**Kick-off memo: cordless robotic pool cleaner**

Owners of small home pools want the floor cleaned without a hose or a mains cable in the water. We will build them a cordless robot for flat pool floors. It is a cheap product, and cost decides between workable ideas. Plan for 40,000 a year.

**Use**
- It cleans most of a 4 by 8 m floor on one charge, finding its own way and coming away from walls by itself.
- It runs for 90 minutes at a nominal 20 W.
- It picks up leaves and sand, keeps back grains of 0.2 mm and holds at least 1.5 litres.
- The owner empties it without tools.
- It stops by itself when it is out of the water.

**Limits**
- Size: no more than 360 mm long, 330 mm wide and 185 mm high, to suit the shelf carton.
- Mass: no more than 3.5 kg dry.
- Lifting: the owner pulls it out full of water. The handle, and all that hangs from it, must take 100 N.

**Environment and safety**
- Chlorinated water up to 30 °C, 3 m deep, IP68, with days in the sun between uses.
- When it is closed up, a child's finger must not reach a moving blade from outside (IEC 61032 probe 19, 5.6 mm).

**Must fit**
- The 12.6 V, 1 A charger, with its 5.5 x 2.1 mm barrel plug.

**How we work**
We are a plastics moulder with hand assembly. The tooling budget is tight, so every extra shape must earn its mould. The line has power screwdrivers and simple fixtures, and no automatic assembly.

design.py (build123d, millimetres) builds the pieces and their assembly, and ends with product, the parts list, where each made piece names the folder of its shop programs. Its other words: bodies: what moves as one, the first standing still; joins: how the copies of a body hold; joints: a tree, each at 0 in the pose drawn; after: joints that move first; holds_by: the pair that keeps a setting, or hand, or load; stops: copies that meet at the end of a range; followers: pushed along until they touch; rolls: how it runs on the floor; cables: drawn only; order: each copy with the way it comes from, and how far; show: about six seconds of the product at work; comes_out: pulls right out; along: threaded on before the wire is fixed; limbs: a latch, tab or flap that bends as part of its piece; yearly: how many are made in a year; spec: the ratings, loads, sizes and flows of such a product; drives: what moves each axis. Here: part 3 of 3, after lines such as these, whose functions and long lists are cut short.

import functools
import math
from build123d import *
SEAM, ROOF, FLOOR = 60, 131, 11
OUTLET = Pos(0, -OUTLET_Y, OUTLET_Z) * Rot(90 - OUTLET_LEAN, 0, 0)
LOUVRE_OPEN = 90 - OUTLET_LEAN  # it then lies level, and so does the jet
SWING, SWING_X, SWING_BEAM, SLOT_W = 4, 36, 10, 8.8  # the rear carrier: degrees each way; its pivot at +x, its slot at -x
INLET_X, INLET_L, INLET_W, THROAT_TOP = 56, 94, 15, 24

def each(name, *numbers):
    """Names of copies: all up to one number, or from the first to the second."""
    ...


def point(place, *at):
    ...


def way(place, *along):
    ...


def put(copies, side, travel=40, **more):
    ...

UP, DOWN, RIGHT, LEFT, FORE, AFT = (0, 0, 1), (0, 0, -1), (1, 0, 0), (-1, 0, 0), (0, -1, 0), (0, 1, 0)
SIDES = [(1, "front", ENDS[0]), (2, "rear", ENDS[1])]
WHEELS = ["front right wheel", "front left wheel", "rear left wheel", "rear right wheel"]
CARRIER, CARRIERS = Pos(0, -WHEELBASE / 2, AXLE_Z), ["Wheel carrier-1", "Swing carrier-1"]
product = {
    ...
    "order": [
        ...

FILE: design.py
        {"group": "deck", "steps": [{"put": ["Deck-1"]}, put("Light guide-1", DOWN), put("Button pad-1", DOWN), put("Vent cap-1", UP), put("Vent washer-1", DOWN), put("Vent screw-1", DOWN)]},
        *[{"group": f"{side} outlet", "steps": [{"put": [f"Bezel-{k}"]}, put(f"Louvre-{k}", way(end * OUTLET, *DOWN), 20)]} for k, side, end in SIDES],
        {"group": "top", "steps": [
            {"put": ["Dome-1"]}, put("@deck", UP), put(each("Deck screw", 4), DOWN, 90), put("Handle frame-1", UP, 50), put(each("Frame screw", 6), DOWN, 90),
            put("@pump unit", DOWN, 110), put(each("Pod screw", 4), DOWN), *[put(f"@{side} outlet", way(end * OUTLET, *UP), 70) for _, side, end in SIDES]]},
        *[{"group": f"{side} bogie", "steps": [{"put": [CARRIERS[k - 1]]}, *[step for n, out in ((2 * k - 1, way(end, *RIGHT)), (2 * k, way(end, *LEFT))) for step in (
            put(f"@{WHEELS[n - 1]}", out), put(f"Wheel pin-{n}", out))]]} for k, side, end in SIDES],
        *[{"group": f"{side} fork", "steps": [{"put": [f"Roller fork-{k}"]}, put(f"Latch-{k}", UP), put(f"Hinge pin-{k}", way(end, *LEFT)),
                                              put(f"Guide roller-{k}", DOWN), put(f"Hinge pin-{k + 2}", way(end, *RIGHT))]} for k, side, end in SIDES],
        {"group": "filter", "steps": [{"put": ["Filter mesh-1"]}, put("Filter frame-1", UP)]},  # the frame is moulded onto the mesh
        {"put": ["Tray-1"]}, put(each("Ballast", 2), UP, 60), put(each("Ballast cover", 2), UP), put(each("Drain screen", 2), UP, 60), put(each("Well flap", 4), UP, 60),
        put(each("Inlet flap", 2), UP, 50), put(each("Flap washer", 4), UP, 50), put(each("Flap screw", 4), UP, 50),
        put(each("Drain flap", 2), DOWN), put(each("Brush", 2), DOWN), put(each("Brush screw", 4), DOWN),
        put("@front bogie", DOWN, 60), put("@rear bogie", DOWN, 60), put(each("Carrier washer", 3), DOWN), put(each("Carrier screw", 3), DOWN),
        # The forks go on before the top, with their latches open; here they follow it, as the latches are drawn shut
        put("@filter", UP), put("@top", UP, 60), put("@front fork", FORE), put("@rear fork", AFT), put(each("Fork screw", 4), DOWN),
    ],
    "show": [
        {"light": True, "move": {"button": 1.5}, "seconds": 0.3},
        {"move": {"button": 0, "front louvre": LOUVRE_OPEN, "front propeller": 360, "right inlet flap": 50, "left inlet flap": 50}, "seconds": 0.6},
        {"move": {"front propeller": 3600, "roll": -160, "rear steering": SWING}, "seconds": 1.8, "steady": True},
        {"move": {"front louvre": 0, "rear louvre": LOUVRE_OPEN, "rear propeller": 360}, "seconds": 0.6},
        {"move": {"rear propeller": 3600, "roll": 0, "rear steering": -SWING}, "seconds": 1.8, "steady": True},
        {"move": {"rear louvre": 0, "right inlet flap": 0, "left inlet flap": 0, "front latch": 90, "rear latch": 90}, "seconds": 0.7},
        {"move": {"top": 60}, "seconds": 0.9},
    ],
    "spec": {"grams": 3000, "size": [292, 320, 164], "volts": 12.6, "watts": 20, "ip": 68, "run_hours": 1.5,
             "loads": [{"on": "Handle frame-1", "newtons": 100, "way": UP, "at": [0, 119, 155]},  # 75 N when lifted out full of water, and a jerk
                       {"in": "Pod body-1", "bar": 0.3}],  # 3 m of water, which presses from outside
             "flows": [{"of": "water", "bar": 0.03, "in": [INLET_X, 0, FLOOR + 2], "out": point(OUTLET, 0, 0, -2), "open": {"right inlet flap": 50, "front louvre": LOUVRE_OPEN}}]},
}
